I've just come back from the emergency team of a power-plant operator. They need a tracked survey robot with four flippers, a crane for a water-level probe and a powered tether reel. It goes into damaged reactor buildings where people can't stay, climbs the stairs and measures the water in the basements. They'll take six a year, want the first ones in operators' hands this season, and do their own repairs on site with hand tools.

**Size and mass**
- 490 mm wide at most, for the hatches; 50 kg, for the carriers.
- With flippers raised and the crane out ahead: under 1.5 m long, for the landings. With the crane lowered for travel: under 1.3 m high.

**Driving**
- Steel stairs up to 40°, and 0.5 m/s on the flat. It must stay put on a stair without power.
- 2.3 hours on a charge, from 14.8 V packs that suit their chargers.
- Dripping water and splashes everywhere.

**Their equipment, which is fixed**
- Gauge: probe 22 x 78 mm, 0.14 kg, on 50 m of 5 mm cable that weighs 1.5 kg. Its read-out, 110 x 50 x 26 mm, has its own cell but no data output, and the operator must see the display.
- Dosimeter, 110 x 56 x 26 mm, with RS-485.
- Tether: 500 m of twisted pair, 1.5 mm thick.

**Work**
- The crane is rated for 1.5 kg. It hangs the probe at least 100 mm clear of the robot, ahead or to either side, lowers it 40 m, and has it back up within 10 minutes.
- The tether goes out and comes back at driving speed. If it's cut, the robot must still get home.
- The operator's stop ends all movement within 0.5 s, but the picture stays on.

It's a premium product: a robot lost inside costs them far more than a dear one.

**Design reasoning**

**What the stairs and the probe ask**

I size the drives for 56 kg, my estimate for this layout, not for the 50 kg allowed.
- Track: 56 x 9.81 x sin 40° = 353 N, or 177 N a side. At the belt's pitch radius of 66.8 mm that is 12 N m.
- Long flipper: two of them lift half the robot, 137 N each at 405 mm: 56 N m.
- Crane: probe and 49 m of cable weigh 1.61 kg. At 416 mm from the pitch pin that is 6.6 N m, and about 8 N m with the boom's own weight (estimate).

**Design decisions**

1. **No belly for a stair edge to catch.** Narrow tracks beside a central hull give more room inside, but the hull can ground on a stair. I wrap two belts, each 165 mm wide, round the whole body, with 46 mm between them. The price is a hull only 115 mm high inside the belts. The far track unit is the near one turned half round, so both use the same structural parts.

2. **Track and flipper share one axis.** The wheels fill the axle line, so the motors lie across the body beside it. At a driven end two 45 mm motors stand 50 mm apart, which leaves 5 mm. Both drive through gears of 17, 35 and 60 teeth.
   - Track: a 200 W motor with a 30:1 gearhead gives 17 N m rated and 35 peak. At 490°/s the belt runs at 0.57 m/s and takes 17 x 8.55 = 145 W.
   - The track shaft is 12 mm, with a 10 mm hexagon under its gear. At 35 N m the 9.5 mm core left beside its first keyway sees 16T/πd³ = 208 MPa. Mild steel would yield, so it is 42CrMo4.
   - Flipper: a 50 W motor with a 196:1 gearhead turns a 25 mm tube round that shaft, with 50 N m rated. The 56 N m lift is a short overload.

3. **A fall must not break a gearhead.** A shear pin would leave a dead flipper upstairs. Instead each flipper gear sits on a tolerance ring that slips at 75 N m, which is 21 N m at the gearhead. The encoder reads the tube, so the angle stays known. Ahead of the ring, a 52 mm square core bears on four urethane pads in a 62 mm pocket. Its corners reach 70 mm across, so it can't spin if the pads are lost.

4. **Long flippers in front, short behind.** They are 405 and 195 mm from axle to axle. Steel blocks on the front pair move the weight forward when they are stretched out, at a cost of 1.3 kg.

5. **Three belts a side at one speed.** The main wheels have 21 teeth of 20 mm and the flipper roots 42 teeth of 10 mm: both 420 mm round. The axles carry gears and tubes and can't move for tension, so two sprung acetal shoes lift each main belt's upper run by 7 mm. A 3 mm acetal plate carries the lower run. The flipper belts are bought T10 belts with cleats, 16 mm wide and 840 and 1,260 mm long, tensioned by a slide in the arm.

6. **The tether spool stands still.** A turning drum needs a slip ring in the wet. Here a bent tube circles a fixed spool, and the inner end goes down through the deck to the modem.
   - Winding room is π(68² - 40²) x 146 = 1.39 litres; 500 m laid square takes 1.13.
   - At 0.18 N m the tube pulls 2.6 N on the full coil and 4.5 N on the bare core. At 1,000°/s it takes in 0.70 m/s on the core.
   - The feed rollers pay out at more than 0.6 m/s.

7. **The read-out rides on the probe spool.** It turns with the cable, so no contact is needed, and a close-up camera on the axis reads it. The feed roller needs 1.61 x 9.81 x 0.012 = 0.19 N m of its rated 0.35. At 0.11 m/s, 49 m take a little over 7 minutes.

8. **A light crane that holds itself.** A worm servo of 10 N m locks the pitch without power. The boom is a 22 x 1 mm aluminium tube, stressed to 18 MPa at its root by the probe and cable. A parallel rod keeps the tip upright. The yaw slips at 3 N m when the boom is knocked.

9. **The stop cuts power, not commands.** Relays take the supply from all twelve drives, and spring brakes close on both tracks, all four flippers and the probe feed. Computer and cameras have their own outlet. The stop signal runs by tether or radio, whichever is up.

**Leads**
- Hull leads cross through windows in the spine and rise through one duct to the deck.
- Most mast and head leads run in a 20 mm hose; above it they need slack for ±90° of yaw.
- The CAN plug has seven poles, so it fits no motor or sensor socket.

**Making six a year**
- Spine, gear cases, frames and arms: milled aluminium plate, with pocket corners rounded for the cutter.
- Floors, lids, side covers and flipper plates: laser-cut sheet.
- Shafts and acetal wheels: turned. Gears and the toothed rims of the flipper roots: hobbed.
- Mast clamps, spools and the tip bracket: sintered nylon. They need no tools, but hollows need a way out for powder.
- Main belts: rubber vulcanised round aramid cord. This is the one mould, and I order it first.
- Bought: motors, servo, bearings, packs, cameras, computer, modem, flipper belts.

**Building and servicing**
1. Fit bearings, axles and track motors to each spine half, then bolt the halves together.
2. Set each flipper clutch on a torque rig and close the gearboxes.
3. Fit boards, harness, floors, frames and lids.
4. Press the shoes down, slide on the main belts, then fit outer wheels, packs and side covers.
5. Fit the flipper arms. Push each belt on together with its two wheels, then tension it.
6. Add deck, reels, mast, tether feeder and crane, and thread both cables.

Packs slide off blind sockets behind a side cover with ten screws.

**Against the brief**
- Width 490 mm: met, 482.5 over the screw heads on the flipper plates. Flipper belts of 25 mm would make it 482.5 + 2 x 9 = 500.5, so they are 16 mm wide. That costs grip and front ballast.
- Mass 50 kg: missed, at an estimated 56 kg, and the milled parts can't spare 6. Deck, mast and reels, about 14 kg (estimate), must lift off as a second load, which the carriers have yet to accept; that takes plugs at the duct and hull screws that don't hide under box, mast and drum.
- Length 1.5 m: met, 1.34 m with the boom level. The tether's guide rod sticks out about 0.3 m behind the deck.
- Height 1.3 m: met, 1.17 m with the boom 14° down.
- Stairs of 40°: to be tested. The climb itself takes 12 of 17 N m, but the belts' friction on the slide plates comes on top; grip and balance are open too.
- 0.5 m/s: met, 0.57.
- Staying put without power: brakes fitted; to be tested on the stair.
- 2.3 hours: to be tested. Four packs hold 337 Wh, which allows 147 W on average.
- 14.8 V packs: voltage met. The buyer must say what plug and current their chargers have; a charging lead for the blind contacts isn't in the model yet.
- Splashes: missed at the crane head, which is open below and between its front panes. Its two driver boards need closed boxes; their room beside the pitch servo and sealed ways in for the leads have to be worked out. The hull has seals, gaskets and sealant, which are to be tested. The main switch's terminals under the deck and the feed and rewind motors are in the open and need covers.
- Radiation: not shown. The dose must come from the buyer, and what cameras, computer and drivers bear has to be worked out.
- Crane load 1.5 kg: met on level ground, within the servo's rating. With the boom level across a slope of 17°, probe and cable already take the yaw drive's rated 2 N m (1.61 x 9.81 x 0.436 x sin 17°), and the boom's own weight lowers that angle. It takes a stronger yaw drive, or a slope limit that the buyer has yet to agree.
- Probe clearance 100 mm: met on level ground with the boom level. Ahead, the probe hangs 122 from the reel's dish. Its axis is 515 ahead of the robot's middle and the tip of the glass-fibre whip 393, which leaves 515 - 393 - 11 = 111. The whip is 360 long for that; at 440 it would leave only about 37. To the side the probe hangs 183 clear. With the boom fully down it would be too close both ways, so the controller must let the feed lower only within 5° of level, which costs less than 5 mm of reach. Halfway round to a side the probe would hang only 436 x sin 45° - 241 - 11 = 56 from a front flipper. So the yaw must also stand within 5° of straight ahead, which leaves 105, or at least 60° to a side, which leaves 121, and the boom must stay there while the probe is down. The firmware for this is still to be written. On a floor that rises 1° ahead, the probe hangs 623 x sin 1° = 11 nearer to the whip: a tilt limit or a longer boom has to be worked out.
- Probe 40 m down, and back within 10 minutes: length and speed met, 49 m in just over 7; the rollers' grip on a wet cable is to be tested.
- Visible display and dosimeter data: met. The camera's lens is 21 mm above the display and sharp from 15; the dosimeter has a lead to the computer's RS-485 port.
- 500 m of tether at driving speed: room and speed met. Neither reel has a traverse, so even winding is to be tested.
- Return without tether: radio fitted; range to be tested.
- Stop in 0.5 s: to be tested. The relays open in an estimated 0.2. Without a brake a hanging cable could run out through the probe feed's gearhead, so its motor has a spring brake. That weighs 40 g (estimate) and adds 0.04 x 9.81 x 0.4 = 0.16 N m to the 8 that the pitch servo carries of its 10. How soon it closes while the cable still turns the motor, and the rollers' hold on the cable, must be tested too.
- Repair on site: partly missed. Changing a track motor means splitting the spine. It needs a flange that screws on from the bay and lets the pinion through once the flipper's gear case is off; the room has to be worked out.
- First robots this season: depends on the belt mould and on the changes that hold up release.
- Cost: not costed.

One more weak spot: a stair edge on a flipper's slide block may swing the outer plate about 1.8 mm (estimate) toward the turning wheels. A gap of 2 mm would leave only 0.2, so it is 4 mm.

Five changes aren't in the model below yet and hold up its release: lift-off deck, board boxes, motor flange, covers for the switch and the open motors, and charging lead.

design.py (build123d, millimetres) builds the pieces and their assembly, and ends with product, the parts list, where each made piece names the folder of its shop programs. Its other words: bodies: what moves as one, the first standing still; joins: how the copies of a body hold; joints: a tree, each at 0 in the pose drawn; loops: pins that close a linkage; couples: gears, screws, belts and cables; cables: drawn only; order: each copy with the way it comes from, and how far; show: about six seconds of the product at work; yearly: how many are made in a year; spec: the ratings, loads, sizes and flows of such a product; drives: what moves each axis; tools: tool points with their payload; tolerances: datums, sizes and fits that matter, by piece. Part 1 of 6:

FILE: design.py
"""Quince No. 1: a tracked survey robot with four flippers, a probe crane and a powered tether reel.

The crane end is the front and points to -x. Pieces of one link are built round that link's axis:
  track unit   origin amid the axles on the centre plane, x to the driven end, y up, z outward
  corner       origin on the axle in the centre plane, x away from the body, z outward
  flipper      as the corner, x along the arm
  boom, tip    origin on the pitch pin and on the tip pin, x to the rear, z up
"""
import math

from build123d import *


# ---------------------------------------------------------------- running gear
AXLE_X, AXLE_Z = 285, 77                    # axles from the middle and above the floor
SHORT, LONG = 195, 405                      # flippers, axle to tip axle
T10, ROOT_PINS, TIP_TEETH = 10, 42, 48      # flipper belt pitch; teeth round the root and tip wheels
ROOT_R, TIP_R = (n * T10 / (2 * math.pi) for n in (ROOT_PINS, TIP_TEETH))  # pitch radii
PIN_STEP = 360 / ROOT_PINS
TRACK_PITCH, TRACK_TEETH = 20, 21           # main belt: half-round teeth
TRACK_LAND, TRACK_BACK, TRACK_TOOTH = 65.3, 69, 4.5
LUG_PITCH, LUG_H = 40, 8
TRACK_Z, TRACK_TEETH_TO = (23, 188), 166    # main belt, from the centre plane
CORD, CORD_MARGIN = 0.6, 1                  # the layer of aramid cord on the main belt's pitch line, and the rubber beside it
LUG_COLUMNS, LUG_LENGTH, LUG_SLANT = 4, 36, 12
TRACK_COUNT = 4 * AXLE_X // TRACK_PITCH + TRACK_TEETH       # teeth of the main belt
SHOE_RISE, SHOE_BEND = 7, 20                # two sprung shoes lift the main belt's upper run by this much; the belt's radius over their crests
SHOE_X, SHOE_Z, SHOE_T, SHOE_RAMP = (216, 228, 244, 254), (26, 168), 4.5, 2.5  # shoe: heel, start and end of its top, toe; width; thickness; depth of its ramps
LEAF_X, LEAF_Z, LEAF_W, LEAF_T, LEAF_FREE = (122, 142, 214, 243), (46, 148), 30, 1, 7  # its two leaf springs: ends and bends; middles; width; thickness; degrees of preload
LEAF_SCREW_X, SHOE_SCREW_X, LEAF_ROW = 131, 236, 8

# ---------------------------------------------------------------- gear trains, the same for tracks and flippers
MODULE, GEAR_N, IDLER_N, PINION_N, BACKLASH = 1.5, 60, 35, 17, 0.12
GEAR_W, TRACK_GEAR_W, IDLER_W, PINION_W = 10, 7, 11, 12
IDLER_X = -MODULE * (GEAR_N + IDLER_N) / 2
PINION_Y = 25
PINION_X = IDLER_X - math.sqrt((MODULE * (IDLER_N + PINION_N) / 2) ** 2 - PINION_Y ** 2)
MOTOR_PILOT, MOTOR_PCD, MOTOR_PAD, MOTOR_SHAFT, MOTOR_SHAFT_L = 28, 35, 6.5, 12, 28
GEARHEAD_D, MOTOR_D, BRAKE_L = 42, 45, 14
TRACK_MOTOR, FLIPPER_MOTOR = (43, 41, 39), (56, 22, 32)  # lengths of gearhead (two stages, three stages) and motor; the brake's diameter
IDLER_PIN, PINION_BUSH = 9.98, (14, 10)     # the pin is ground to 10 f7 for its wrapped bush; the pinion's bush carries the far end of the motor's shaft: outside, length
PIN_TIGHT, PIN_SLIP = 9.95, 10.02           # the idler pin's two holes
SLIP_RING, SLIP_RIM, SLIP_T, SLIP_PCD, SLIP_PLAY = (70, 72, 8), 78, 1.5, 61, 0.1  # each flipper gear slips on a tolerance ring: bore, outside, width; the flange and the cover that guide the gear

# ---------------------------------------------------------------- hull behind the side covers
HULL_H, SPINE_T, SKIN, SLIDE_T = 55.5, 18, 2, 3     # half height; half spine; floor and lid; slide plates
CASE_Z, SPLIT_Z, COVER_Z = 118, 137.5, 165          # flipper gearbox: inner face, joint, outer face
CASE_END = -131
BULKHEAD_X, BAY_WALL_X, WALL_T, BAY_LIP = 211, 178, 8, 12
SIDE_Z, SIDE_X, SIDE_Y = 188, 182, (-57.5, 64)
LID_X, FLOOR_X, SLIDE_X, SLIDE_RAMP = 228, 243, 250, (15, 2.5)  # floor and slide plate reach up to the wheels; length and depth of the plate's ramps
FRAME_SCREWS = [(e * 177.5, y) for e in (-1, 1) for y in (-35, 35)]  # they draw the door frame's end walls onto the gear covers
SILL_Z, SILL_Y, SILL_SCREWS = 177, 45, (-120, 0, 120)  # the door frame's sills carry the outer edges of floor and lid
GASKET_T, GASKET_GAP = 1.5, 1                       # foam, squeezed by a third
POST_X, SPINE_ROW, DUCT = (-185, -72, 72, 185), 9, 16
SPINE_BOLTS = [(x, y) for x in (58, 148, 227) for y in (-49, 49)]
SKIN_SCREWS = [(e * x, z) for e in (-1, 1) for x, z in [(BULKHEAD_X, 68), (BULKHEAD_X, 128), (158, 128), (BAY_WALL_X, 177)]]
POST_SCREWS = [(x, SPINE_ROW) for x in POST_X]
SILL_ROW = [(x, (SILL_Z + SIDE_Z) / 2) for x in SILL_SCREWS]
SLIDE_SCREWS = [(x, z) for x in (-52, 52) for z in (45, 165)]
SLOT_SCREWS, SLOT_PLAY, SLIDE_HEAD = [(x, z) for x in (-195, 195) for z in (45, 100)], 1.2, 1.12 * 3  # they hold the slide plate's ends, which grow with heat
BULKHEAD_ROW, SIDE_ROW = 38, 52
COVER_SCREWS = [(51.75, 0), (-52, 47), (-52, -47), (-127, 30), (-127, -30)]
COVER_DOWEL = (26, 44.8)
ROLLER_X, ROLLER_R, ROLLER_Z = -75, 20, (174, 186)
ROLLER_Y = TRACK_LAND - ROLLER_R
STRIP_L, STRIP_Y, STRIP_T = 210, (-67, -47), 2.5
BIG_BOARD, BOARD_AT, BOARD_LIFT, BOARD_T = (80, 110), (105, 115), 6, 1.6
BIG_HOLES = [(x, y) for x in (-35, 35) for y in (-50, 50)]
DRIVER_PLUGS = {"supply": (0, 47), "motor A": (-33, 16), "motor B": (33, 16), "sense A": (-34, -20), "sense B": (34, -20), "bus": (1, -49), "brakes": (23, -49)}
POWER_BOARD, POWER_SHIFT = (110, 116), 8            # on the same standoffs as a driver; its middle lies nearer to the packs
POWER_HOLES = [(x - POWER_SHIFT, y) for x, y in BIG_HOLES]
POWER_PLUGS = {**{f"pack {k + 1}": (47, 47 - 11 * k) for k in range(4)}, **{f"thermistor {k + 1}": (50, 2 - 9 * k) for k in range(4)},
               "near rear": (-45, 38), "far front": (-45, 20), "near front": (-46, 6), "crane": (-46, -3), "logic": (-46, -15),
               **{f"brakes {k + 1}": (-49, -25 - 7 * k) for k in range(3)}, "stop": (-27, -53), "switch": (-12, -53), "bus": (45, -53)}
CONVERTER_X, CONVERTER_Z, CONVERTER_SCREWS = 105, 40, (-29, 29)  # two boxed units lie on each floor
PACK, PACK_Z, PACK_ROW, CRADLE_ROW = (70, 45, 150), 35, 24.5, 13
CRADLE_FLOOR, SOCKET_NOSE, SOCKET_SCREWS = 5, (20, 8, 5), [(-17, 0), (17, 0)]  # each pack slides onto a socket in its cradle

# ---------------------------------------------------------------- stations along an axle, from the centre plane
AXLE_D, JOURNAL_D, AXLE_HEX, TUBE_D, TUBE_HEX = 12, 11.95, 10, 25, 22
WHEEL_W, WHEEL_HUB, WHEEL_HEX, COLLAR_L, COLLAR_R = 30, 4, 22, 30.4, 13.5
WHEEL_RECESS, WHEEL_WEB, WHEEL_WINDOWS = (16, 57), 3, (72, 28)  # radii; thickness; pitch circle and size
INNER_WEB = 10                                              # the inner wheel's flange takes the belt's side load in a skid turn
WHEEL_Z = (SPINE_T + WHEEL_HUB + WHEEL_W / 2, 97.6)         # middles of the two toothed wheels
FLANGE_R, FLANGE_T, FLANGE_PCD = (55, 68.5), 2.5, 122       # the ring that guides the main belt's inner edge
HEX_END = 10.5                                              # the track gear's shoulder
TUBE_Z, GEAR_Z, RING_Z, BEARING_Z = (117.8, 215.5), 127, 142, 152
TUBE_BUSH, TUBE_SEAL, SEAL_SEAT = (14, 12), (16, 3), 3.2    # outside and length, at each end of the tube; the depth of the seal's seat
OUTER_Z, SPACER_L = (167, 188.3, 189.8), 8                  # outer wheel: inner face, flange, outer face
OUTER_SEAT, OUTER_RECESS = BEARING_Z + 12 + SPACER_L, (28, TRACK_LAND - 3.5)
CORE_Z, CORE, CORE_ROUND, CORE_HUB, POCKET = (192, 198.5, 212), 52, 70, 32, 62
ARM_Z, ARM_W, ARM_HUB, CHANNEL_W, CHANNEL_Z = (195.5, 209.5), 62, 48, 38, 204.5
ARM_STEP, ARM_RELIEF, TENSION_T = 54, 2, 4                  # beyond its hub the arm stands back from the side cover; the tension slide
CAP_PCD, CAP_T = 76, 3
RING_FACE, BELT_Z, DISC_Z = (210.5, 213), (213.25, 229.25), (229.5, 232.5)
PLATE_GAP = 4                                               # a stair edge on a slide block swings the red plate's edge toward the turning wheels
PLATE_Z = (DISC_Z[1] + PLATE_GAP, DISC_Z[1] + PLATE_GAP + SKIN)
ROOT_FLANGE, ROOT_BORE, RIM_PCD, HUB_Z, HUB_PCD = 69, 55, 118, 216, 25
WINDOW_R, WINDOW_HALF = (16, 58), 19
TIP_FLANGE, TIP_Z, TIP_WEB, DISH_R = 77.5, (211, 232), (215, 229), (62, 66)
DISC_GRID, DISC_T, DISC_SINK = [(x, y) for x in (-31.5, 0, 31.5) for y in (-31.5, 0, 31.5) if x or y], 4, 2
POSTS = {SHORT: (78, 109), LONG: (78,)}
BALLAST_X, BALLAST, BALLAST_SCREWS = 270, (80, 40), (-25, 25)
BLOCK_FROM, BLOCK_W, BLOCK_Z = 56, 16, 214
BLOCK_Y = ROOT_R - 3.5 - BLOCK_W / 2                        # the teeth of the belt slide on the block
BLOCK_SCREWS = {SHORT: (70, 122), LONG: (70, 200, 330)}

# ---------------------------------------------------------------- deck
RAIL, RAIL_Y, DECK_X, DECK_T, DECK_Z = 20, 30, 372, 3, 200
RAIL_Z = DECK_Z - DECK_T - RAIL / 2
LID_Z = AXLE_Z + HULL_H + SKIN
RAIL_NUTS = [(x, y) for x in (-362, -40, 358) for y in (-RAIL_Y, RAIL_Y)]
BOX_X, BOX_Y, BOX_H = (-350, -110), 40, 64
UNIT_X, UNIT_EARS, UNIT_EAR = (-306, -236, -166), [(-31, -RAIL_Y), (31, RAIL_Y)], 3.5  # computer, modem and hub
PROBE_X, DISH, PROBE_SPOOL = -240, (106, 128, 142, 33), (105, 50, 75, 148)  # dish: foot, rim, flange, height; spool: flange, core, coil, height
RIM_POSTS = {"Rim post": (223, 80), "Cable post": (-31, 127)}               # bearing on the dish, height
REEL_FOOT, REEL_FOOT_PCD, REEL_HUB_PCD, REEL_LIFT = (54, 8), 44, 24, 3      # the post in the probe spool's core, and the spool above the cover
DRAIN_D, DRAIN_R, DRAIN_BEARINGS = 8, 99, (35, 90, 145)                     # the dish's drains, on both sides of the box
REEL_MOTOR_Z, REEL_BEARINGS, READOUT_LIFT = 87, (113, 135), 15
DRUM_X, DRUM_R, DRUM_H, DRUM_BASE, TETHER_SPOOL = 168, 112.5, 160, 6, (83, 40, 68, 156)
DRUM_SCREWS = [(x, y) for x in (-90, 90) for y in (-RAIL_Y, RAIL_Y)]
TETHER_OUT, TETHER_SPIGOT = -24, 18                                         # the tether's inner end leaves under the spool's core
LAMP_PACK, LAMP_PACK_AT = (78, 54, 56), (-86, -72)
SMALL_BOARD, DECK_BOARD_X = (50, 62), 22
SMALL_HOLES = [(x, y) for x in (-21, 21) for y in (-27, 27)]
SMALL_PLUGS = {"supply": (0, -26), "motor A": (-20, 8), "motor B": (20, 8), "bus": (1, 26)}
HOOD_X, HOOD_Y, HOOD_H, HOOD_SCREWS = (-16.5, 53), 38, 76, [(-23, -RAIL_Y), (-23, RAIL_Y)]
GLAND = 12
GROMMET, BOX_HOLE, REAR_HOLE = (11, 14, 17), (-128, 9.5), (307, -11.4)       # bore, hole, flange; the box has a hole on each side
SWITCH_X, IMU_AT, REAR_CAMERA, FRONT_CAMERA = 296, (331, 4), (326, -RAIL_Y), (-360, 0)
GUARD_Y, GUARD_TOP, GUARD_NUTS = (-55, 11), 245, (-13, 3)

# ---------------------------------------------------------------- mast, heights above the floor
MAST_X, MAST_D, MAST_BORE, MAST_Z = -80, 28, 25, (380, 1060)
FOOT_SCREWS, FOOT_PINS, FOOT_T, FOOT_H, SPIGOT = [(x, y) for x in (-17, 17) for y in (-RAIL_Y, RAIL_Y)], (400, 435), 8, 40, 27
UPRIGHT_X, UPRIGHT_TOP = -28, 808
CLAMP_D, CLAMP_H, CLAMP_REACH, CLAMP_W, SLIT = 38, 20, 44, 26, 1.5
CAMERA_Z = {"rear": (900, 820, 980), "front": (740, 657, 850)}  # wide-angle camera, its lower and upper clamp
WIDE_SCREWS, ANTENNA_AT = [(-42, 0), (42, 0)], (84, -20)
TIE_Z, BAR_CLAMP_Z, TOP_CLAMP_Z, GUIDE_EYE = 755, 498, 1045, (35, 24)
MAST_ROLLERS = [(-36, -5), (-12, -40), (-50, -42)]          # x and z on the top clamp
MAST_EYES = {"lamp": (-24, -35), "lower": (24, -36), "upper": (24, 0)}
ROLLER_D, ROLLER_W, TYRE_W, TYRE_BORE = 24, 9.8, 6, 12
CABLE_R, CABLE_Y, BELL_X, BELL_R = 12.7, -25, -63, 11       # the probe cable round a roller; the bell mouth that leads it to the boom
LAMP = (42, 32)
HOSE_D, HOSE_RING = 20, (-7, -45, 11)                       # the ring that holds the hose's upper end, on the top clamp
GAUGE_BAR, GAUGE_ROW, GAUGE_CAMERA_X, WHIP_L, WHIP_DROOP = (-200, 60), -11, PROBE_X - MAST_X, 360, 3.5

# ---------------------------------------------------------------- tether feeder: origin on the spindle, at the channel's underside
FEEDER_Z, FEEDER_X, FEEDER_Y, FEEDER_H = 689, (UPRIGHT_X + RAIL / 2 - DRUM_X, 23), 25, 64
TOWER_Z, SHELF_Z, BLOCK_TOP, FLYER_TEETH, SPINDLE_D = 14, (20, 23), 46, 30, 10
SHELF_X, SHELF_RIB, SHELF_SCREWS, SPARE_HOLES = -48, 8, [(-43, 17.5), (-23, 17.5)], [(-141, 22), (-61, 22), (-61, 48)]
FLYER_R, FLYER_BEND, FLYER_SLANT, FLYER_BEARING = 97, 48, 20, -16
TOWER_X, TOWER_SCREWS, GUIDE_SCREWS = (-18, 25), [(-10, 25), (15, 25)], [(-12, 16), (19, -16)]
NIP, ROD_D, ROD_L, ROD_DROOP = (22, 120), 16, 445, 4.3
TUB, TUB_X, TUB_BRACKETS, FEEDER_CAMERA = (140, 90, 50), -113, (-143, -88), (35, 36)
DOSIMETER, TUB_OUTLET = (110, 56, 26), (-54, 0)  # the data lead leaves through the tub's floor
DOSIMETER_X = 7
CAMERA_BAR, CAMERA_BAR_Z, DRUM_CAMERA_X = (188, 10, 30), 663, 93

# ---------------------------------------------------------------- crane
NECK_Z, HEAD_Z = 1025, 1083
YAW, STOP_R, STOP_D, NECK_PINS = 90, 20, 10, (1038, 1046)  # yaw each way; the stop post under the head and the neck's screws
PITCH_AT, PITCH = (-20, 57), -14            # pitch pin from the yaw axis and the head's underside; the boom as drawn
BOOM, BOOM_D, BOOM_TUBE, LINK_RISE, BOOM_TIES = 450, 22, (-37, -421), 28, (-115, -275)
HEAD_X, HEAD_Y, HEAD_H, PANE = (-4, 66), 60, 81, 3
YAW_SCREWS = [(x, y) for x in (-7, 7) for y in (-7, 7)]
SERVO_SCREWS, HORN_SCREWS = [(22, -9), (38, -9), (38, -26)], [(x, z) for x in (-6.5, 6.5) for z in (-6.5, 6.5)]
STAND, STAND_X, STAND_SLANT = (20, 50, 3), (-12, 25), 10  # servo stand: half width, height, wall
FEED_AT, PINCH_AT = (-403, -33), (-428, -33)  # probe rollers on the boom
FEED_BRAKE = 20                             # length of the spring brake behind the probe feed's motor
PROBE_TOP, TURNBUCKLE_X = 743, -200
FORK_X, FORK_T, HORN_Y = -27, 3, 23

PITCH_OF = {2: 0.4, 2.5: 0.45, 3: 0.5, 4: 0.7, 5: 0.8, 6: 1}
CLEAR = {2: 2.4, 2.5: 2.9, 2.9: 3.4, 3: 3.4, 3.5: 4, 4: 4.5, 5: 5.5, 6: 6.6}
PILOT, CLINCH, INSERT_D, INSERT_L, GLUE = {2.9: 2.3, 3.5: 2.8}, {3: 4.2}, 4, 5, 0.15  # GLUE: the gap round a bonded tube
CUT, DOWN, UP = Mode.SUBTRACT, (Align.CENTER, Align.CENTER, Align.MAX), (Align.CENTER, Align.CENTER, Align.MIN)
X, Y, Z = Vector(1, 0, 0), Vector(0, 1, 0), Vector(0, 0, 1)


# ================================================================ sketching and features
def polar(r, angle):
    return r * math.cos(math.radians(angle)), r * math.sin(math.radians(angle))


def circle_of(pcd, n, start=45):
    return [polar(pcd / 2, start + 360 * k / n) for k in range(n)]


def shifted(points, x, y=0):
    return [(x + u, y + v) for u, v in points]


def outline(points, plane=Plane.XY):
    """A closed sketch through corners (x, y); a third number rounds the corner, or chamfers it if negative."""
    edges, ends = [], []
    for k, (x, y, *size) in enumerate(points):
        here, size = Vector(x, y), size[0] if size else 0
        a, b = ((Vector(*points[(k + step) % len(points)][:2]) - here).normalized() for step in (-1, 1))
        half = math.acos(max(-1, min(1, a.dot(b)))) / 2
        back = size / math.tan(half) if size > 0 else -size
        ends.append((here + a * back, here + b * back, here + (a + b).normalized() * (size / math.sin(half) - size) if size > 0 else None))
    for (first, last, crown), (ahead, _, _) in zip(ends, ends[1:] + ends[:1]):
        if (first - last).length > 1e-6:
            edges.append(Edge.make_three_point_arc(first, crown, last) if crown is not None else Edge.make_line(first, last))
        if (ahead - last).length > 1e-6:
            edges.append(Edge.make_line(last, ahead))
    return plane * Face(Wire(edges))


def oblong(x0, x1, y0, y1, r=0):
    return [(x0, y0, r), (x1, y0, r), (x1, y1, r), (x0, y1, r)]


def both_sides(points):
    """Half an outline, and its mirror image about the x axis."""
    return points + [(x, -y, *r) for x, y, *r in points[::-1] if y]


def slab(points, z0, z1, mode=Mode.ADD):
    extrude(outline(points, Plane.XY.offset(z0)), z1 - z0, dir=Z, mode=mode)


def slab_y(points, y0, y1, mode=Mode.ADD):
    """An outline in x and z, drawn along y."""
    extrude(outline(points, Plane.XZ.offset(-y0)), y1 - y0, dir=Y, mode=mode)


def slab_x(points, x0, x1, mode=Mode.ADD):
    """An outline in y and z, drawn along x."""
    extrude(outline(points, Plane.YZ.offset(x0)), x1 - x0, dir=X, mode=mode)


def spun(points, mode=Mode.ADD):
    """A half section (r, z), turned about z."""
    revolve(outline(points, Plane.XZ), Axis.Z, mode=mode)


def discs(d, z0, z1, at=((0, 0),), mode=Mode.ADD):
    with Locations(*[(x, y, z0) for x, y in at]):
        Cylinder(d / 2, z1 - z0, align=UP, mode=mode)


def spots(points, way=Z):
    """Places for screws: z points out of the work, the way the screw comes from."""
    return [Plane(origin=Vector(*p), z_dir=way).location for p in points]


def on(z, points, way=Z):
    return spots([(x, y, z) for x, y in points], way)


def bosses(places, d, length, mode=Mode.ADD):
    """Round bosses, or printed holes, that run into the work from their places."""
    with Locations(*places):
        Cylinder(d / 2, length, align=DOWN, mode=mode)


def drill(places, d, depth, reamed=False):
    """A drilled hole; a reamed one holds H7."""
    bosses(places, d, depth, CUT)


def tap(places, m, depth, blind=False):
    """A metric thread at its major diameter; the tap drill of a blind one goes three pitches deeper."""
    bosses(places, m, depth, CUT)
    if blind:
        bosses(places, round(m - PITCH_OF[m], 2), depth + 3 * PITCH_OF[m], CUT)


def countersink(places, m, depth):
    """Clearance hole and seat for an ISO 10642 head."""
    bosses(places, CLEAR[m], depth, CUT)
    with Locations(*places):
        Cone(CLEAR[m] / 2, 1.12 * m, 1.12 * m - CLEAR[m] / 2, align=DOWN, mode=CUT)


def hexagon(flats):
    return circle_of(flats / math.cos(math.pi / 6), 6, 30)


def broach_hex(flats, z0, z1):
    slab(hexagon(flats), z0, z1, CUT)


def broach_keyway(width, to, z0, z1):
    slab(oblong(0, to, -width / 2, width / 2), z0, z1, CUT)


def mill_flats(points, z0, z1):
    """All is milled away round the outline."""
    extrude(Face(Wire.make_circle(40, Plane.XY.offset(z0)), [outline(points, Plane.XY.offset(z0)).outer_wire()]), z1 - z0, dir=Z, mode=CUT)


def hob(module, teeth, z0, z1):
    """Involute teeth of 20 degrees in a turned blank, one of them on +x."""
    pitch, alpha = module * teeth / 2, math.radians(20)
    base, root, tip = pitch * math.cos(alpha), pitch - 1.25 * module, pitch + module + 0.05
    involute = lambda r: math.tan(a := math.acos(min(1, base / r))) - a
    half = lambda r: math.degrees((math.pi * module / 2 - BACKLASH) / (2 * pitch) + involute(pitch) - involute(r))
    at = lambda r, side: Vector(*polar(r, half(r) if side < 0 else 360 / teeth - half(r)), z0)
    start = max(base, root)
    edges = [Edge.make_three_point_arc(at(start, s), at((start + pitch + module / 2) / 2, s), at(tip, s)) for s in (-1, 1)]
    edges += [Edge.make_line(at(root, s), at(start, s)) for s in (-1, 1) if start > root]
    edges += [Edge.make_line(at(root, -1), at(root, 1)), Edge.make_three_point_arc(at(tip, -1), Vector(*polar(tip + 0.3, 180 / teeth), z0), at(tip, 1))]
    gap = Solid.extrude(Face(Wire(edges)), Z * (z1 - z0))
    with PolarLocations(0, teeth):
        add(gap, mode=CUT)


def bell_mouth(frame, bore, r, neck, wall):
    """A closed eye for a cable along the frame's z; its mouth opens with the radius r."""
    near, lip, top = bore / 2, bore / 2 + r + 1, neck + r
    section = outline([(near, 0, -0.6), (near, top, r), (lip, top, 0.9), (lip, top - wall), (near + wall, top - wall, r - wall), (near + wall, 0)], Plane.XZ)
    with Locations(frame):
        add(Solid.revolve(section, 360, Axis.Z))
        Cylinder(near, top, align=UP, mode=CUT)


def bent(points, t, r):
    """Section of a sheet that lies to the left of a line of points, bent with the inside radius r."""
    ways = [(Vector(*b) - Vector(*a)).normalized() for a, b in zip(points, points[1:])]
    near, far = [], []
    for p, before, after in zip(points, ways[:1] + ways, ways + ways[-1:]):
        turn, left = before.cross(after).Z, Z.cross(before + after).normalized()
        q = Vector(*p) + left * (t / left.dot(Z.cross(after)))
        near.append((*p, 0 if abs(turn) < 1e-9 else r + t * (turn > 0)))
        far.append((q.X, q.Y, 0 if abs(turn) < 1e-9 else r + t * (turn < 0)))
    return near + far[::-1]


def channel(half, height, t):
    """Section of a U: the web's underside on 0, the flanges' outsides at +-half."""
    return bent([(-half, height), (-half, 0), (half, 0), (half, height)], t, t)


def channel_section(half, height, t):
    """The same, with sharp corners."""
    return [(y, z) for y, z, _ in channel(half, height, t)]


def belt_loop(r0, r1, span):
    """Outline round a wheel of r0 at the origin and one of r1 at x = span."""
    lean = 90 + math.degrees(math.asin((r1 - r0) / span))
    a, b = Vector(*polar(r0, lean)), Vector(*polar(r1, lean)) + X * span
    flip = lambda p: Vector(p.X, -p.Y)
    return Wire([Edge.make_line(a, b), Edge.make_three_point_arc(b, (span + r1, 0), flip(b)), Edge.make_line(flip(b), flip(a)), Edge.make_three_point_arc(flip(a), (-r0, 0), a)])


def belt_places(r0, r1, span, n, shift=0):
    """n places at even steps on the pitch line, the first behind the first wheel; x points out of the loop."""
    lean = math.asin((r1 - r0) / span)
    first, run, second = r0 * (math.pi / 2 - lean), span * math.cos(lean), r1 * (math.pi / 2 + lean)
    length, places = 2 * (first + run + second), []
    for k in range(n):
        s = (k + shift) * length / n
        side, s = (1, s) if s <= length / 2 else (-1, length - s)
        angle = math.pi - min(s, first) / r0 - max(0, s - first - run) / r1
        gone = min(max(s - first, 0), run)
        r, x = (r1, span) if s > first + run else (r0, 0)
        if s <= first + run:
            x, y = r * math.cos(angle) + gone * math.cos(lean), r * math.sin(angle) + gone * math.sin(lean)
        else:
            x, y = x + r * math.cos(angle), r * math.sin(angle)
        places.append(Pos(x, side * y) * Rot(0, 0, side * math.degrees(angle)))
    return places


# ================================================================ track units: the far one is the near one turned half round
def motor_screws(x, y, z, way):
    return on(z, [(x + dx, y + dy) for dx, dy in circle_of(MOTOR_PCD, 4)], way)


def motor_seat(x, y, face, way):
    """The recess for a gearhead's pilot, and the way through for its shaft."""
    bosses(on(face, [(x, y)], way), MOTOR_PILOT, 2.5, CUT)
    bosses(on(face, [(x, y)], way), 20, MOTOR_PAD, CUT)


def rim_screws(points, x0=0, sides=(-1, 1)):
    """Where the screws of floor and lid enter the hull."""
    return [s for side in sides for s in spots([(x - x0, side * HULL_H, z) for x, z in points], Y * side)]


TRACK_MOTOR_SCREWS = motor_screws(AXLE_X + PINION_X, PINION_Y, SPINE_T - MOTOR_PAD, -Z)
SPINE_BULKHEAD_SCREWS = on(SPINE_T - MOTOR_PAD, [(e * BULKHEAD_X, s * BULKHEAD_ROW) for e in (-1, 1) for s in (-1, 1)], -Z)
FLIPPER_MOTOR_SCREWS = motor_screws(PINION_X, -PINION_Y, CASE_Z + MOTOR_PAD, Z)
CASE_BULKHEAD_SCREWS = on(CASE_Z + MOTOR_PAD, [(BULKHEAD_X - AXLE_X, s * 22) for s in (-1, 1)])
READER_SCREWS, ENCODER_OUTLET = [polar(27.5, a) for a in (30, 150)], spots([(CASE_END, 20, 150)], -X)


def make_spine_half():  # the halves meet on flange sealant, as do gear case and cover
    pad, idler_x, inside = SPINE_T - MOTOR_PAD, AXLE_X + IDLER_X, HULL_H - 5
    lugs = [p for far, near in ((234, 220), (195, 140), (80, 50)) for p in ((far, inside, 5.5), (far, 42.5, 2.4), (near, 42.5, 2.4), (near, inside, 5.5))]
    top, bush_x = [(AXLE_X + inside, inside, inside), *lugs], -AXLE_X - PINION_X
    with BuildPart() as half:
        slab(oblong(-AXLE_X - HULL_H, AXLE_X + HULL_H, -HULL_H, HULL_H, HULL_H), 0, SPINE_T)
        slab(both_sides(top + [(-x, y, r) for x, y, r in top[::-1]]), 0, pad, CUT)  # room for the track gears
        slab(oblong(-158, 158, -41, 41, 8), pad, SPINE_T - 3, CUT)
        discs(2 * inside - 4, pad, SPINE_T - 3, [(-AXLE_X, 0), (AXLE_X, 0)], CUT)
        discs(32, pad - 0.5, SPINE_T, [(-AXLE_X, 0), (AXLE_X, 0)])                  # bearing bosses
        discs(20, 0, SPINE_T, [(-idler_x, 0)])                                      # carries the other half's idler pin
        slab([(-195, 14, 11), (-173, 14, 11), (-173, 42.5, 5.5), (-167, 42.5), (-167, 48), (-195, 48)], 1.5, SPINE_T)  # and its pinion's bush
        discs(12, pad, SPINE_T, [(0, s * CRADLE_ROW) for s in (-1, 1)])
        for e in (-1, 1):
            slab(oblong(e * 110 - 25, e * 110 + 25, -25, 25, 8), 0, SPINE_T, CUT)   # cable windows
            with Locations((e * AXLE_X, 0, SPINE_T)):
                CounterSinkHole(11.99, 12.4, 6, 90)                                    # seat of bearing 6901
        discs(21, 0, SPINE_T, [(-AXLE_X, 0), (AXLE_X, 0)], CUT)
        bosses(on(1.5, [(bush_x, PINION_Y)], -Z), PINION_BUSH[0], PINION_BUSH[1] + 1, CUT)
        motor_seat(AXLE_X + PINION_X, PINION_Y, SPINE_T, Z)
        slab(oblong(-DUCT / 2, DUCT / 2, inside - 1, HULL_H + 1), 0, DUCT / 2, CUT)  # cable way to the deck
        drill(on(SPINE_T, [(idler_x, 0)]), PIN_TIGHT, MOTOR_PAD, reamed=True)
        drill(on(SPINE_T, [(-idler_x, 0)]), PIN_SLIP, SPINE_T, reamed=True)
        countersink(TRACK_MOTOR_SCREWS + SPINE_BULKHEAD_SCREWS, 4, MOTOR_PAD)
        drill(on(SPINE_T, SPINE_BOLTS), CLEAR[4], SPINE_T)
        tap(on(0, [(-x, y) for x, y in SPINE_BOLTS], -Z), 4, 9, blind=True)
        tap(on(SPINE_T, [(0, s * CRADLE_ROW) for s in (-1, 1)]), 4, MOTOR_PAD)
        tap(rim_screws(POST_SCREWS, sides=(-1,)), 4, 8, blind=True)
        tap(rim_screws(POST_SCREWS, sides=(1,)), 5, 8.5, blind=True)
    return half.part


def make_bulkhead():  # both ends are bedded in flange sealant
    with BuildPart() as wall:
        slab_x(oblong(-HULL_H, HULL_H, SPINE_T, CASE_Z, 1), -WALL_T / 2, WALL_T / 2)
        slab_x(oblong(12 - HULL_H, HULL_H - 12, SPINE_T + 15, CASE_Z - 15, 7), -WALL_T / 2, WALL_T / 2 - 2, CUT)
        tap(on(SPINE_T, [(0, s * BULKHEAD_ROW) for s in (-1, 1)], -Z), 4, 11, blind=True)
        tap(on(CASE_Z, [(0, s.position.Y) for s in CASE_BULKHEAD_SCREWS]), 4, 11, blind=True)
        tap(rim_screws([p for p in SKIN_SCREWS if p[0] == BULKHEAD_X and p[1] < CASE_Z], BULKHEAD_X), 4, 8, blind=True)
    return wall.part


SIDE_SCREWS = [(x, s * SIDE_ROW) for x in (-150, -55, 55, 150) for s in (-1, 1)] + [(e * (SIDE_X - BAY_LIP / 2), 0) for e in (-1, 1)]
STRIP_SCREWS = [(x, y) for x, y in SIDE_SCREWS if abs(x) < STRIP_L / 2 and y < 0]


def doorway():
    """The opening of a bay, widened where the packs pass."""
    x, pack_x, pack_y = SIDE_X - BAY_LIP, PACK[0] / 2 + 7, PACK_ROW + PACK[1] / 2 + 0.5
    half = [(x, SILL_Y, 7), (pack_x + 10, SILL_Y, 7), (pack_x, pack_y, 7)]
    return both_sides(half + [(-u, v, r) for u, v, r in half[::-1]])


def make_door_frame():  # its end walls are bedded on the gear covers in flange sealant
    with BuildPart() as frame:
        slab(oblong(-SIDE_X, SIDE_X, -HULL_H, HULL_H, 1), COVER_Z, SIDE_Z)
        slab(oblong(WALL_T - SIDE_X, SIDE_X - WALL_T, -HULL_H - 1, HULL_H + 1), COVER_Z, SILL_Z, CUT)
        slab(doorway(), COVER_Z, SIDE_Z, CUT)
        discs(5.5, SIDE_Z, SIDE_Z + GASKET_GAP, SIDE_SCREWS)  # the door stops on these
        tap(on(SIDE_Z + GASKET_GAP, SIDE_SCREWS), 3, 7, blind=True)
        countersink(on(SIDE_Z, FRAME_SCREWS), 3, SIDE_Z - COVER_Z)
        tap(rim_screws([p for p in SKIN_SCREWS if abs(p[0]) == BAY_WALL_X]), 4, 8, blind=True)
        tap(rim_screws(SILL_ROW), 4, HULL_H - SILL_Y)
    return frame.part


CASE_OUTLINE = both_sides([(HULL_H, HULL_H, HULL_H), (CASE_END, HULL_H, 2)])
CASE_ROOM = both_sides([(48, 48, 48), (-46, 48, 5.5), (-46, 38, 3), (-83, 38, 3), (-83, 50.5, 5.5), (CASE_END + WALL_T, 50.5, 5.5)])


def make_gear_case():
    pad = CASE_Z + MOTOR_PAD
    with BuildPart() as case:
        slab(CASE_OUTLINE, CASE_Z, SPLIT_Z)
        slab(CASE_ROOM, pad, SPLIT_Z, CUT)
        discs(92, CASE_Z + 3, pad, mode=CUT)
        discs(40, CASE_Z, CASE_Z + 8)
        discs(18, CASE_Z, CASE_Z + 8, [(IDLER_X, 0)])
        with Locations((0, 0, CASE_Z + 8)):
            CounterSinkHole(15.99, 16.4, 7, 90)  # seat of bearing 6804
        discs(28, CASE_Z, SPLIT_Z, mode=CUT)
        motor_seat(PINION_X, -PINION_Y, CASE_Z, -Z)
        drill(on(CASE_Z + 8, [(IDLER_X, 0)]), PIN_TIGHT, 8, reamed=True)
        drill(on(SPLIT_Z, [COVER_DOWEL]), 3.98, 6, reamed=True)
        countersink(FLIPPER_MOTOR_SCREWS + CASE_BULKHEAD_SCREWS, 4, MOTOR_PAD)
        tap(on(SPLIT_Z, COVER_SCREWS), 4, 9, blind=True)
        tap(rim_screws([p for p in SKIN_SCREWS if p[0] > 0 and CASE_Z < p[1] < SPLIT_Z], AXLE_X), 4, 8, blind=True)
    return case.part


def make_gear_cover():
    low, high = shifted(FRAME_SCREWS[2:], -AXLE_X)
    reach = Vector(*low) - Vector(PINION_X, -PINION_Y)
    with BuildPart() as cover:
        slab(CASE_OUTLINE, SPLIT_Z, COVER_Z)
        slab(CASE_ROOM, SPLIT_Z, COVER_Z - 3, CUT)
        discs(62, BEARING_Z, COVER_Z)
        discs(18, SPLIT_Z, COVER_Z, [(IDLER_X, 0)])
        extrude(Pos(PINION_X, -PINION_Y, SPLIT_Z) * turn(math.degrees(math.atan2(reach.Y, reach.X))) * Face(belt_loop(10, 5, reach.length)), COVER_Z - SPLIT_Z, dir=Z)  # for the pinion's bush and a screw of the door frame
        discs(10, BEARING_Z, COVER_Z, [high])
        with Locations(*on(BEARING_Z, [(0, 0)], -Z)):
            CounterSinkHole(23.49, 23.9, 12, 90)  # seat of bearing 6005
        discs(42, SPLIT_Z, COVER_Z, mode=CUT)
        drill(on(SPLIT_Z, [(IDLER_X, 0)], -Z), PIN_SLIP, 13, reamed=True)
        drill(on(SPLIT_Z, [(PINION_X, -PINION_Y)], -Z), PINION_BUSH[0], PINION_BUSH[1] + 1, reamed=True)
        drill(on(SPLIT_Z, [COVER_DOWEL], -Z), 4.05, 8, reamed=True)
        drill(on(COVER_Z, COVER_SCREWS), CLEAR[4], COVER_Z - SPLIT_Z)
        tap(on(BEARING_Z, READER_SCREWS, -Z), 2.5, 6.5, blind=True)
        tap(on(COVER_Z, [(ROLLER_X, s * ROLLER_Y) for s in (-1, 1)]), 6, 14, blind=True)
        tap(on(COVER_Z, [low, high]), 3, 8.5, blind=True)
        drill(ENCODER_OUTLET, 5, WALL_T)
    return cover.part


def hull_skin(reach, near_spine):
    """Floor or lid. It is laid on the walls in sealant, which isn't drawn"""
    slab([(-reach, 1, 3), *near_spine, (reach, 1, 3), (reach, COVER_Z, 3), (SIDE_X, COVER_Z, 2), (SIDE_X, SIDE_Z, 1), (-SIDE_X, SIDE_Z, 1), (-SIDE_X, COVER_Z, 2), (-reach, COVER_Z, 3)], 0, SKIN)
    drill(on(SKIN, SKIN_SCREWS + SILL_ROW), CLEAR[4], SKIN)


BAY_STANDOFFS = [(e * BOARD_AT[0] + x, BOARD_AT[1] + y) for e in (-1, 1) for x, y in BIG_HOLES]
CONVERTER_HOLES = [(e * CONVERTER_X + x, CONVERTER_Z) for e in (-1, 1) for x in CONVERTER_SCREWS]
LEAF_SCREWS = [(e * LEAF_SCREW_X, z + s * LEAF_ROW) for e in (-1, 1) for z in LEAF_Z for s in (-1, 1)]
SHOE_SCREWS = [(SHOE_SCREW_X, z + s * LEAF_ROW) for z in LEAF_Z for s in (-1, 1)]
SHOE_SECTION = [(SHOE_X[0], 0), *zip(SHOE_X, (SHOE_T - SHOE_RAMP, SHOE_T, SHOE_T, SHOE_T - SHOE_RAMP)), (SHOE_X[3], 0)]
SHOE_SEAT = TRACK_LAND - TRACK_TOOTH + SHOE_RISE - SHOE_T - HULL_H  # its underside, above the lid's


def make_floor():
    with BuildPart() as floor:
        hull_skin(FLOOR_X, [])
        drill(on(SKIN, POST_SCREWS), CLEAR[4], SKIN)
        drill(on(SKIN, BAY_STANDOFFS + CONVERTER_HOLES + SLIDE_SCREWS + SLOT_SCREWS), CLINCH[3], SKIN, reamed=True)
    return floor.part


def make_lid():
    with BuildPart() as lid:
        hull_skin(LID_X, [(-DUCT / 2 - 3, 1), (-DUCT / 2 - 3, DUCT / 2 + 3, 1), (DUCT / 2 + 3, DUCT / 2 + 3, 1), (DUCT / 2 + 3, 1)])
        drill(on(SKIN, POST_SCREWS), CLEAR[5], SKIN)
        drill(on(SKIN, LEAF_SCREWS), CLINCH[3], SKIN, reamed=True)
    return lid.part


def make_slide_plate():  # it carries the lower run from wheel to wheel; the floor's screw heads lie 0.8 deep in its holes
    (ramp, deep), shank = SLIDE_RAMP, CLEAR[3] / 2
    half = [(SLIDE_X, TRACK_Z[0], 6), (SLIDE_X, TRACK_TEETH_TO, 6), (SIDE_X - 12, TRACK_TEETH_TO, 3), (SIDE_X - 12, SIDE_Z, 6)]
    with BuildPart() as plate:
        slab(half + [(-x, z, r) for x, z, r in half[::-1]], 0, SLIDE_T)
        for e in (-1, 1):
            slab_y([(e * (SLIDE_X - ramp), SLIDE_T), (e * SLIDE_X, SLIDE_T - deep), (e * SLIDE_X, SLIDE_T)], 0, SIDE_Z, CUT)
        drill(on(SLIDE_T, [(x, z) for x, z in SKIN_SCREWS if z < TRACK_TEETH_TO]), 10, SLIDE_T)
        for x, z in SILL_ROW:
            slab(oblong(x - 5, x + 5, z - 5, SIDE_Z + 6, 4), 0, SLIDE_T, CUT)
        drill(on(SLIDE_T, CONVERTER_HOLES), 8, SLIDE_T)
        countersink(on(SLIDE_T, SLIDE_SCREWS), 3, SLIDE_T)
        for x, z in SLOT_SCREWS:
            slot = lambda r: oblong(x - SLOT_PLAY - r, x + SLOT_PLAY + r, z - r, z + r, r)
            slab(slot(shank), 0, SLIDE_T, CUT)
            loft([outline(slot(r), Plane.XY.offset(SLIDE_T - SLIDE_HEAD + r)) for r in (shank, SLIDE_HEAD)], ruled=True, mode=CUT)
    return plate.part


def make_tension_shoe():
    with BuildPart() as shoe:
        slab_y(SHOE_SECTION, *SHOE_Z)
        tap(on(0, SHOE_SCREWS, -Z), 3, SHOE_T)
    return shoe.part


def leaf_path():
    """The leaf's underside as fitted, in x and height above the lid."""
    return list(zip(LEAF_X, (0, 0, *[SHOE_SEAT - LEAF_T - SKIN] * 2)))


def make_tension_leaf():
    rise = leaf_path()[-1][1]
    with BuildPart() as leaf:
        slab_y(bent(leaf_path(), LEAF_T, 4 * LEAF_T), -LEAF_W / 2, LEAF_W / 2)
        drill(spots([(x, s * LEAF_ROW, z + LEAF_T) for x, z in ((LEAF_SCREW_X, 0), (SHOE_SCREW_X, rise)) for s in (-1, 1)]), CLEAR[3], LEAF_T)
    return leaf.part


def make_side_gasket():  # stuck to the door
    with BuildPart() as gasket:
        slab(oblong(-SIDE_X, SIDE_X, -HULL_H - SKIN, HULL_H + SKIN, 2), 0, GASKET_T)
        slab(doorway(), 0, GASKET_T, CUT)
        drill(on(GASKET_T, SIDE_SCREWS), 6, GASKET_T)
    return gasket.part


def make_side_cover():
    with BuildPart() as cover:
        slab(oblong(-SIDE_X, SIDE_X, *SIDE_Y, 3), 0, SKIN)
        drill(on(SKIN, SIDE_SCREWS), CLEAR[3], SKIN)
    return cover.part


def make_belt_guide():  # it hangs over the outer edge of the belt's lower run
    with BuildPart() as strip:
        slab(oblong(-STRIP_L / 2, STRIP_L / 2, *STRIP_Y, 1.5), 0, STRIP_T)
        drill(on(STRIP_T, [(14 * k, STRIP_Y[0] + 6) for k in range(-7, 8)]), 4, STRIP_T)
        countersink(on(STRIP_T, STRIP_SCREWS), 3, STRIP_T)
    return strip.part


def make_pack_pad():
    with BuildPart() as pad:
        slab(oblong(-30, 30, -42, 42, 4), 0, 6)
    return pad.part


def make_pack_cradle():
    w, h, back = PACK[0] / 2 + 0.4, PACK[1] / 2 + 0.4, PACK_Z - SPINE_T
    with BuildPart() as cradle:
        slab(oblong(-w - 2.5, w + 2.5, -PACK_ROW - h - 2.5, PACK_ROW + h + 2.5, 1), 0, 140)
        for e in (-1, 1):
            slab(oblong(e * w, e * (w + 2.5), 0.2 - HULL_H, HULL_H - 0.2), 0, 140)  # the side walls prop the floor against the lid
        for s in (-1, 1):
            slab(oblong(-w, w, s * PACK_ROW - h, s * PACK_ROW + h, 2), back, 140, CUT)
            slab(oblong(-w + 5, w - 5, s * PACK_ROW - h + 5, s * PACK_ROW + h - 5, 2), CRADLE_FLOOR, back, CUT)  # room for the socket
            slab_x(oblong(s * PACK_ROW - 8, s * PACK_ROW + 8, CRADLE_FLOOR + 2, back, 2), -w - 3, w + 3, CUT)    # ways out for its lead
            slab_x(oblong(s * PACK_ROW - 13, s * PACK_ROW + 13, 35, 120, 8), -w - 3, w + 3, CUT)
            bosses(on(CRADLE_FLOOR, [(x, s * PACK_ROW) for x, _ in SOCKET_SCREWS]), INSERT_D, CRADLE_FLOOR, CUT)
        bosses(on(CRADLE_FLOOR, [(0, s * CRADLE_ROW) for s in (-1, 1)]), CLEAR[4], CRADLE_FLOOR, CUT)
    return cradle.part


# ---------------------------------------------------------------- gears
def gear_blank(module, teeth, bore, width):
    tip = module * (teeth + 2) / 2
    spun([(bore / 2, 0, -0.3), (tip, 0), (tip, width), (bore / 2, width, -0.3)])
    hob(module, teeth, 0, width)


def make_track_gear():
    with BuildPart() as gear:
        gear_blank(MODULE, GEAR_N, AXLE_HEX - 0.2, TRACK_GEAR_W)
        broach_hex(AXLE_HEX, 0, TRACK_GEAR_W)
        drill(on(TRACK_GEAR_W, circle_of(55, 6, 0)), 20, TRACK_GEAR_W)
    return gear.part


# A landing on a flipper asks more than its gearhead bears. The gear then slips on its ring at 75 N m (21 at the gearhead), 9 degrees
# after a fall of 50. The encoder reads the tube, so the flipper's angle stays known.
def make_flipper_gear():
    with BuildPart() as gear:
        gear_blank(MODULE, GEAR_N, SLIP_RING[1], GEAR_W)
    return gear.part


SLIP_SCREWS = circle_of(SLIP_PCD, 3, 0)


def make_slip_hub():  # z = 0 on the gear's inner face; its seat is turned to suit each batch of rings, on a torque rig
    bore, land, seat, play = TUBE_HEX / 2 - 0.1, SLIP_RING[1] / 2 - 0.05, SLIP_RING[0] / 2, SLIP_PLAY
    with BuildPart() as hub:
        spun([(bore, 0, -0.3), (21, 0), (21, -play - SLIP_T), (SLIP_RIM / 2, -play - SLIP_T, -0.3), (SLIP_RIM / 2, -play), (land, -play), (land, GEAR_W - SLIP_RING[2], -0.3),
              (seat, GEAR_W - SLIP_RING[2]), (seat, GEAR_W + play, -0.5), (bore, GEAR_W + play, -0.3)])
        broach_hex(TUBE_HEX, 0, GEAR_W + play)
        tap(on(GEAR_W + play, SLIP_SCREWS), 3, 6, blind=True)
        drill(on(GEAR_W + play, circle_of(54, 6, 30)), 10, GEAR_W + SLIP_T + 2 * play)
    return hub.part


def make_slip_cover():
    with BuildPart() as cover:
        discs(SLIP_RIM, 0, SLIP_T)
        discs(SLIP_PCD - 9, 0, SLIP_T, mode=CUT)
        drill(on(SLIP_T, SLIP_SCREWS), CLEAR[3], SLIP_T)
    return cover.part


def make_idler():
    with BuildPart() as idler:
        gear_blank(MODULE, IDLER_N, 12, IDLER_W)  # takes a wrapped bush 10 x 12 x 10
    return idler.part


def make_pinion():
    with BuildPart() as pinion:
        gear_blank(MODULE, PINION_N, MOTOR_SHAFT, PINION_W)
        broach_keyway(4, MOTOR_SHAFT / 2 + 1.8, 0, PINION_W)  # DIN 6885, 4 x 4
    return pinion.part


# ---------------------------------------------------------------- axles: the track shaft runs inside the flipper's tube
def make_track_shaft():  # ground, and hard chromed where bushes and seals run; its seats are masked, and greased on assembly
    r, start, end, step = AXLE_D / 2, HEX_END - TRACK_GEAR_W + 0.2, DISC_Z[1] - 0.5, TUBE_Z[0] - 0.5
    with BuildPart() as shaft:
        spun([(0, start), (r, start, -0.8), (r, step - 0.5), (JOURNAL_D / 2, step), (JOURNAL_D / 2, end, -0.8), (0, end)])
        mill_flats(hexagon(AXLE_HEX + 0.02), start, HEX_END)
        mill_flats(hexagon(AXLE_HEX - 0.1), HUB_Z, end)
        for z in WHEEL_Z:
            slab_x(oblong(-2, 2, z - 10, z + 10, 2), r - 2.5, r, CUT)  # DIN 6885 A, 4 x 4 x 20
        tap(on(start, [(0, 0)], -Z), 4, 8, blind=True)
        tap(on(end, [(0, 0)]), 5, 13, blind=True)
    return shaft.part


def make_wheel_hub():  # takes the key's load off the plastic wheel
    half = WHEEL_W / 2
    with BuildPart() as hub:
        slab(hexagon(WHEEL_HEX + 0.08), -half, half)
        discs(2 * COLLAR_R, -half - 1.5, -half)
        discs(15.6, -half - WHEEL_HUB, -half - 1.5)  # bears on the inner ring
        drill(on(half, [(0, 0)]), AXLE_D + 0.02, WHEEL_W + WHEEL_HUB, reamed=True)
        broach_keyway(4, AXLE_D / 2 + 1.8, -half - WHEEL_HUB, half)
    return hub.part


def toothed_wheel(web):
    half = WHEEL_W / 2
    spun(oblong(WHEEL_HEX / 2 - 0.1, TRACK_LAND, -half, half, -0.5))
    for side in (-1, 1):
        spun(oblong(*WHEEL_RECESS, side * web / 2, side * half), CUT)
    discs(WHEEL_WINDOWS[1], -half, half, circle_of(WHEEL_WINDOWS[0], 6, 30), CUT)
    discs(2 * TRACK_TOOTH + 1, -half, half, circle_of(2 * TRACK_LAND, TRACK_TEETH, 0), CUT)
    broach_hex(WHEEL_HEX, -half, half)

def make_track_wheel():
    with BuildPart() as wheel:
        toothed_wheel(WHEEL_WEB)
    return wheel.part


FLANGE_SCREWS = circle_of(FLANGE_PCD, TRACK_TEETH // 3, 180 / TRACK_TEETH)  # in every third tooth


def make_inner_wheel():
    with BuildPart() as wheel:
        toothed_wheel(INNER_WEB)
        tap(on(-WHEEL_W / 2, FLANGE_SCREWS, -Z), 3, 11, blind=True)
    return wheel.part


def make_wheel_flange():
    with BuildPart() as flange:
        discs(2 * FLANGE_R[1], -FLANGE_T, 0)
        discs(2 * FLANGE_R[0], -FLANGE_T, 0, mode=CUT)
        countersink(on(-FLANGE_T, FLANGE_SCREWS, -Z), 3, FLANGE_T)
    return flange.part


def make_shaft_collar():
    with BuildPart() as collar:
        spun([(AXLE_D / 2 + 0.02, 0, -0.3), (COLLAR_R, 0, -0.5), (COLLAR_R, COLLAR_L, -0.5), (AXLE_D / 2 + 0.02, COLLAR_L, -0.3)])
        tap(spots([(-COLLAR_R, 0, COLLAR_L / 2)], -X), 5, COLLAR_R - 5)
    return collar.part


def make_thrust_washer():
    with BuildPart() as washer:
        discs(20, 0, 1)
        discs(AXLE_D + 0.3, 0, 1, mode=CUT)
    return washer.part


def make_flipper_tube():  # a lip seal and a wrapped bush at each end; the room between them is packed with grease
    r, (z0, z1), clip = TUBE_D / 2, TUBE_Z, CORE_Z[2] + 0.05
    seal, bush, deep = TUBE_SEAL[0] / 2, TUBE_BUSH[0] / 2, SEAL_SEAT + TUBE_BUSH[1]
    with BuildPart() as tube:
        spun([(6.3, z0 + deep), (bush, z0 + deep), (bush, z0 + SEAL_SEAT, -0.3), (seal, z0 + SEAL_SEAT), (seal, z0, -0.3), (10, z0, -0.5),
              (10, CASE_Z + 8), (10.9, CASE_Z + 8), (10.9, GEAR_Z - 0.4), (r, GEAR_Z - 0.4, -0.3), (r, RING_Z + 4.5),
              (14.5, RING_Z + 4.5), (14.5, BEARING_Z), (r, BEARING_Z), (r, CORE_Z[2] - 0.2, -0.3), (10, CORE_Z[2] - 0.2),
              (10, clip), (9.5, clip), (9.5, clip + 1.3), (10, clip + 1.3),  # groove for DIN 471, 20 x 1.2
              (10, z1, -0.5), (seal, z1, -0.3), (seal, z1 - SEAL_SEAT), (bush, z1 - SEAL_SEAT, -0.3), (bush, z1 - deep), (6.3, z1 - deep)])
        mill_flats(hexagon(TUBE_HEX + 0.02), z0 + 8.5, GEAR_Z + GEAR_W + SLIP_PLAY)
        mill_flats(hexagon(TUBE_HEX - 0.1), CORE_Z[0] - 0.2, CORE_Z[2])
    return tube.part


def sleeve(bore, d, length):
    with BuildPart() as ring:
        spun([(bore / 2, 0, -0.3), (d / 2, 0, -0.3), (d / 2, length, -0.3), (bore / 2, length, -0.3)])
    return ring.part


def make_tube_spacer():
    return sleeve(TUBE_D + 0.1, 30, SPACER_L)


def make_outer_wheel():
    z0, flange, z1 = OUTER_Z
    seat, rim = OUTER_SEAT, OUTER_RECESS[1]
    with BuildPart() as wheel:
        spun([(23.46, z1, -0.4), (23.46, seat), (21, seat), (21, seat - 3, -0.5), (rim, seat - 3), (rim, z0),  # seat of bearing 6005; its shoulder takes the belt's thrust
              (TRACK_LAND, z0, -1), (TRACK_LAND, flange), (TRACK_BACK, flange), (TRACK_BACK, z1, -0.4)])
        spun(oblong(*OUTER_RECESS, seat - 3, z1 - 3), CUT)
    return wheel.part


def make_belt_roller():
    z0, z1 = ROLLER_Z
    with BuildPart() as roller:
        spun([(8, z0), (ROLLER_R, z0, -1), (ROLLER_R, z1, -1), (18.99 / 2, z1, -0.4), (18.99 / 2, z0 + 3), (8, z0 + 3)])  # seat of bearing 626
    return roller.part


def make_roller_spacer():
    return sleeve(6.2, 10, ROLLER_Z[0] + 3 - COVER_Z)


# ---------------------------------------------------------------- belts: the main belt is vulcanised round a sleeve of aramid cord, which holds the pitch length to 0.8
# A main belt is 1.1 longer than the way round its wheels, and goes on slack while its two shoes are pressed down. Their leaves then press with 30 N a shoe and
# hold it at about 180 N: a belt 0.8 short rides 4 high at 370 N, one 0.8 long 9 high at 120 N, and the lugs have room for 16. A pull of the drive lays the shoes
# on the lid; the 2 of slack that this can leave lift no tooth out of its wheel. The flipper belts are T10 timing belts, tensioned by the slides.
def track_edges(r):
    """Once round the main belt from the back of the first wheel, over the shoes; r is the radius on the wheels."""
    crest = Vector(SHOE_X[2], ROOT_R + SHOE_RISE - SHOE_BEND)
    bend, reach = SHOE_BEND + r - ROOT_R, X * AXLE_X - crest
    lean = math.degrees(math.atan2(reach.Y, reach.X) + math.acos((bend - r) / reach.length))  # where the belt leaves wheel and shoe
    arcs = [((-AXLE_X, 0), r, 180, 180 - lean), ((-crest.X, crest.Y), bend, 180 - lean, 90), ((crest.X, crest.Y), bend, 90, lean), ((AXLE_X, 0), r, lean, -90), ((-AXLE_X, 0), r, -90, -180)]
    arcs = [Edge.make_three_point_arc(*(Vector(*centre) + Vector(*polar(size, a)) for a in (start, (start + end) / 2, end))) for centre, size, start, end in arcs]
    return [edge for a, b in zip(arcs, arcs[1:]) for edge in (a, Edge.make_line(a @ 1, b @ 0))] + arcs[-1:]


def track_loop(r):
    return Wire(track_edges(r))


TRACK_LENGTH = track_loop(ROOT_R).length
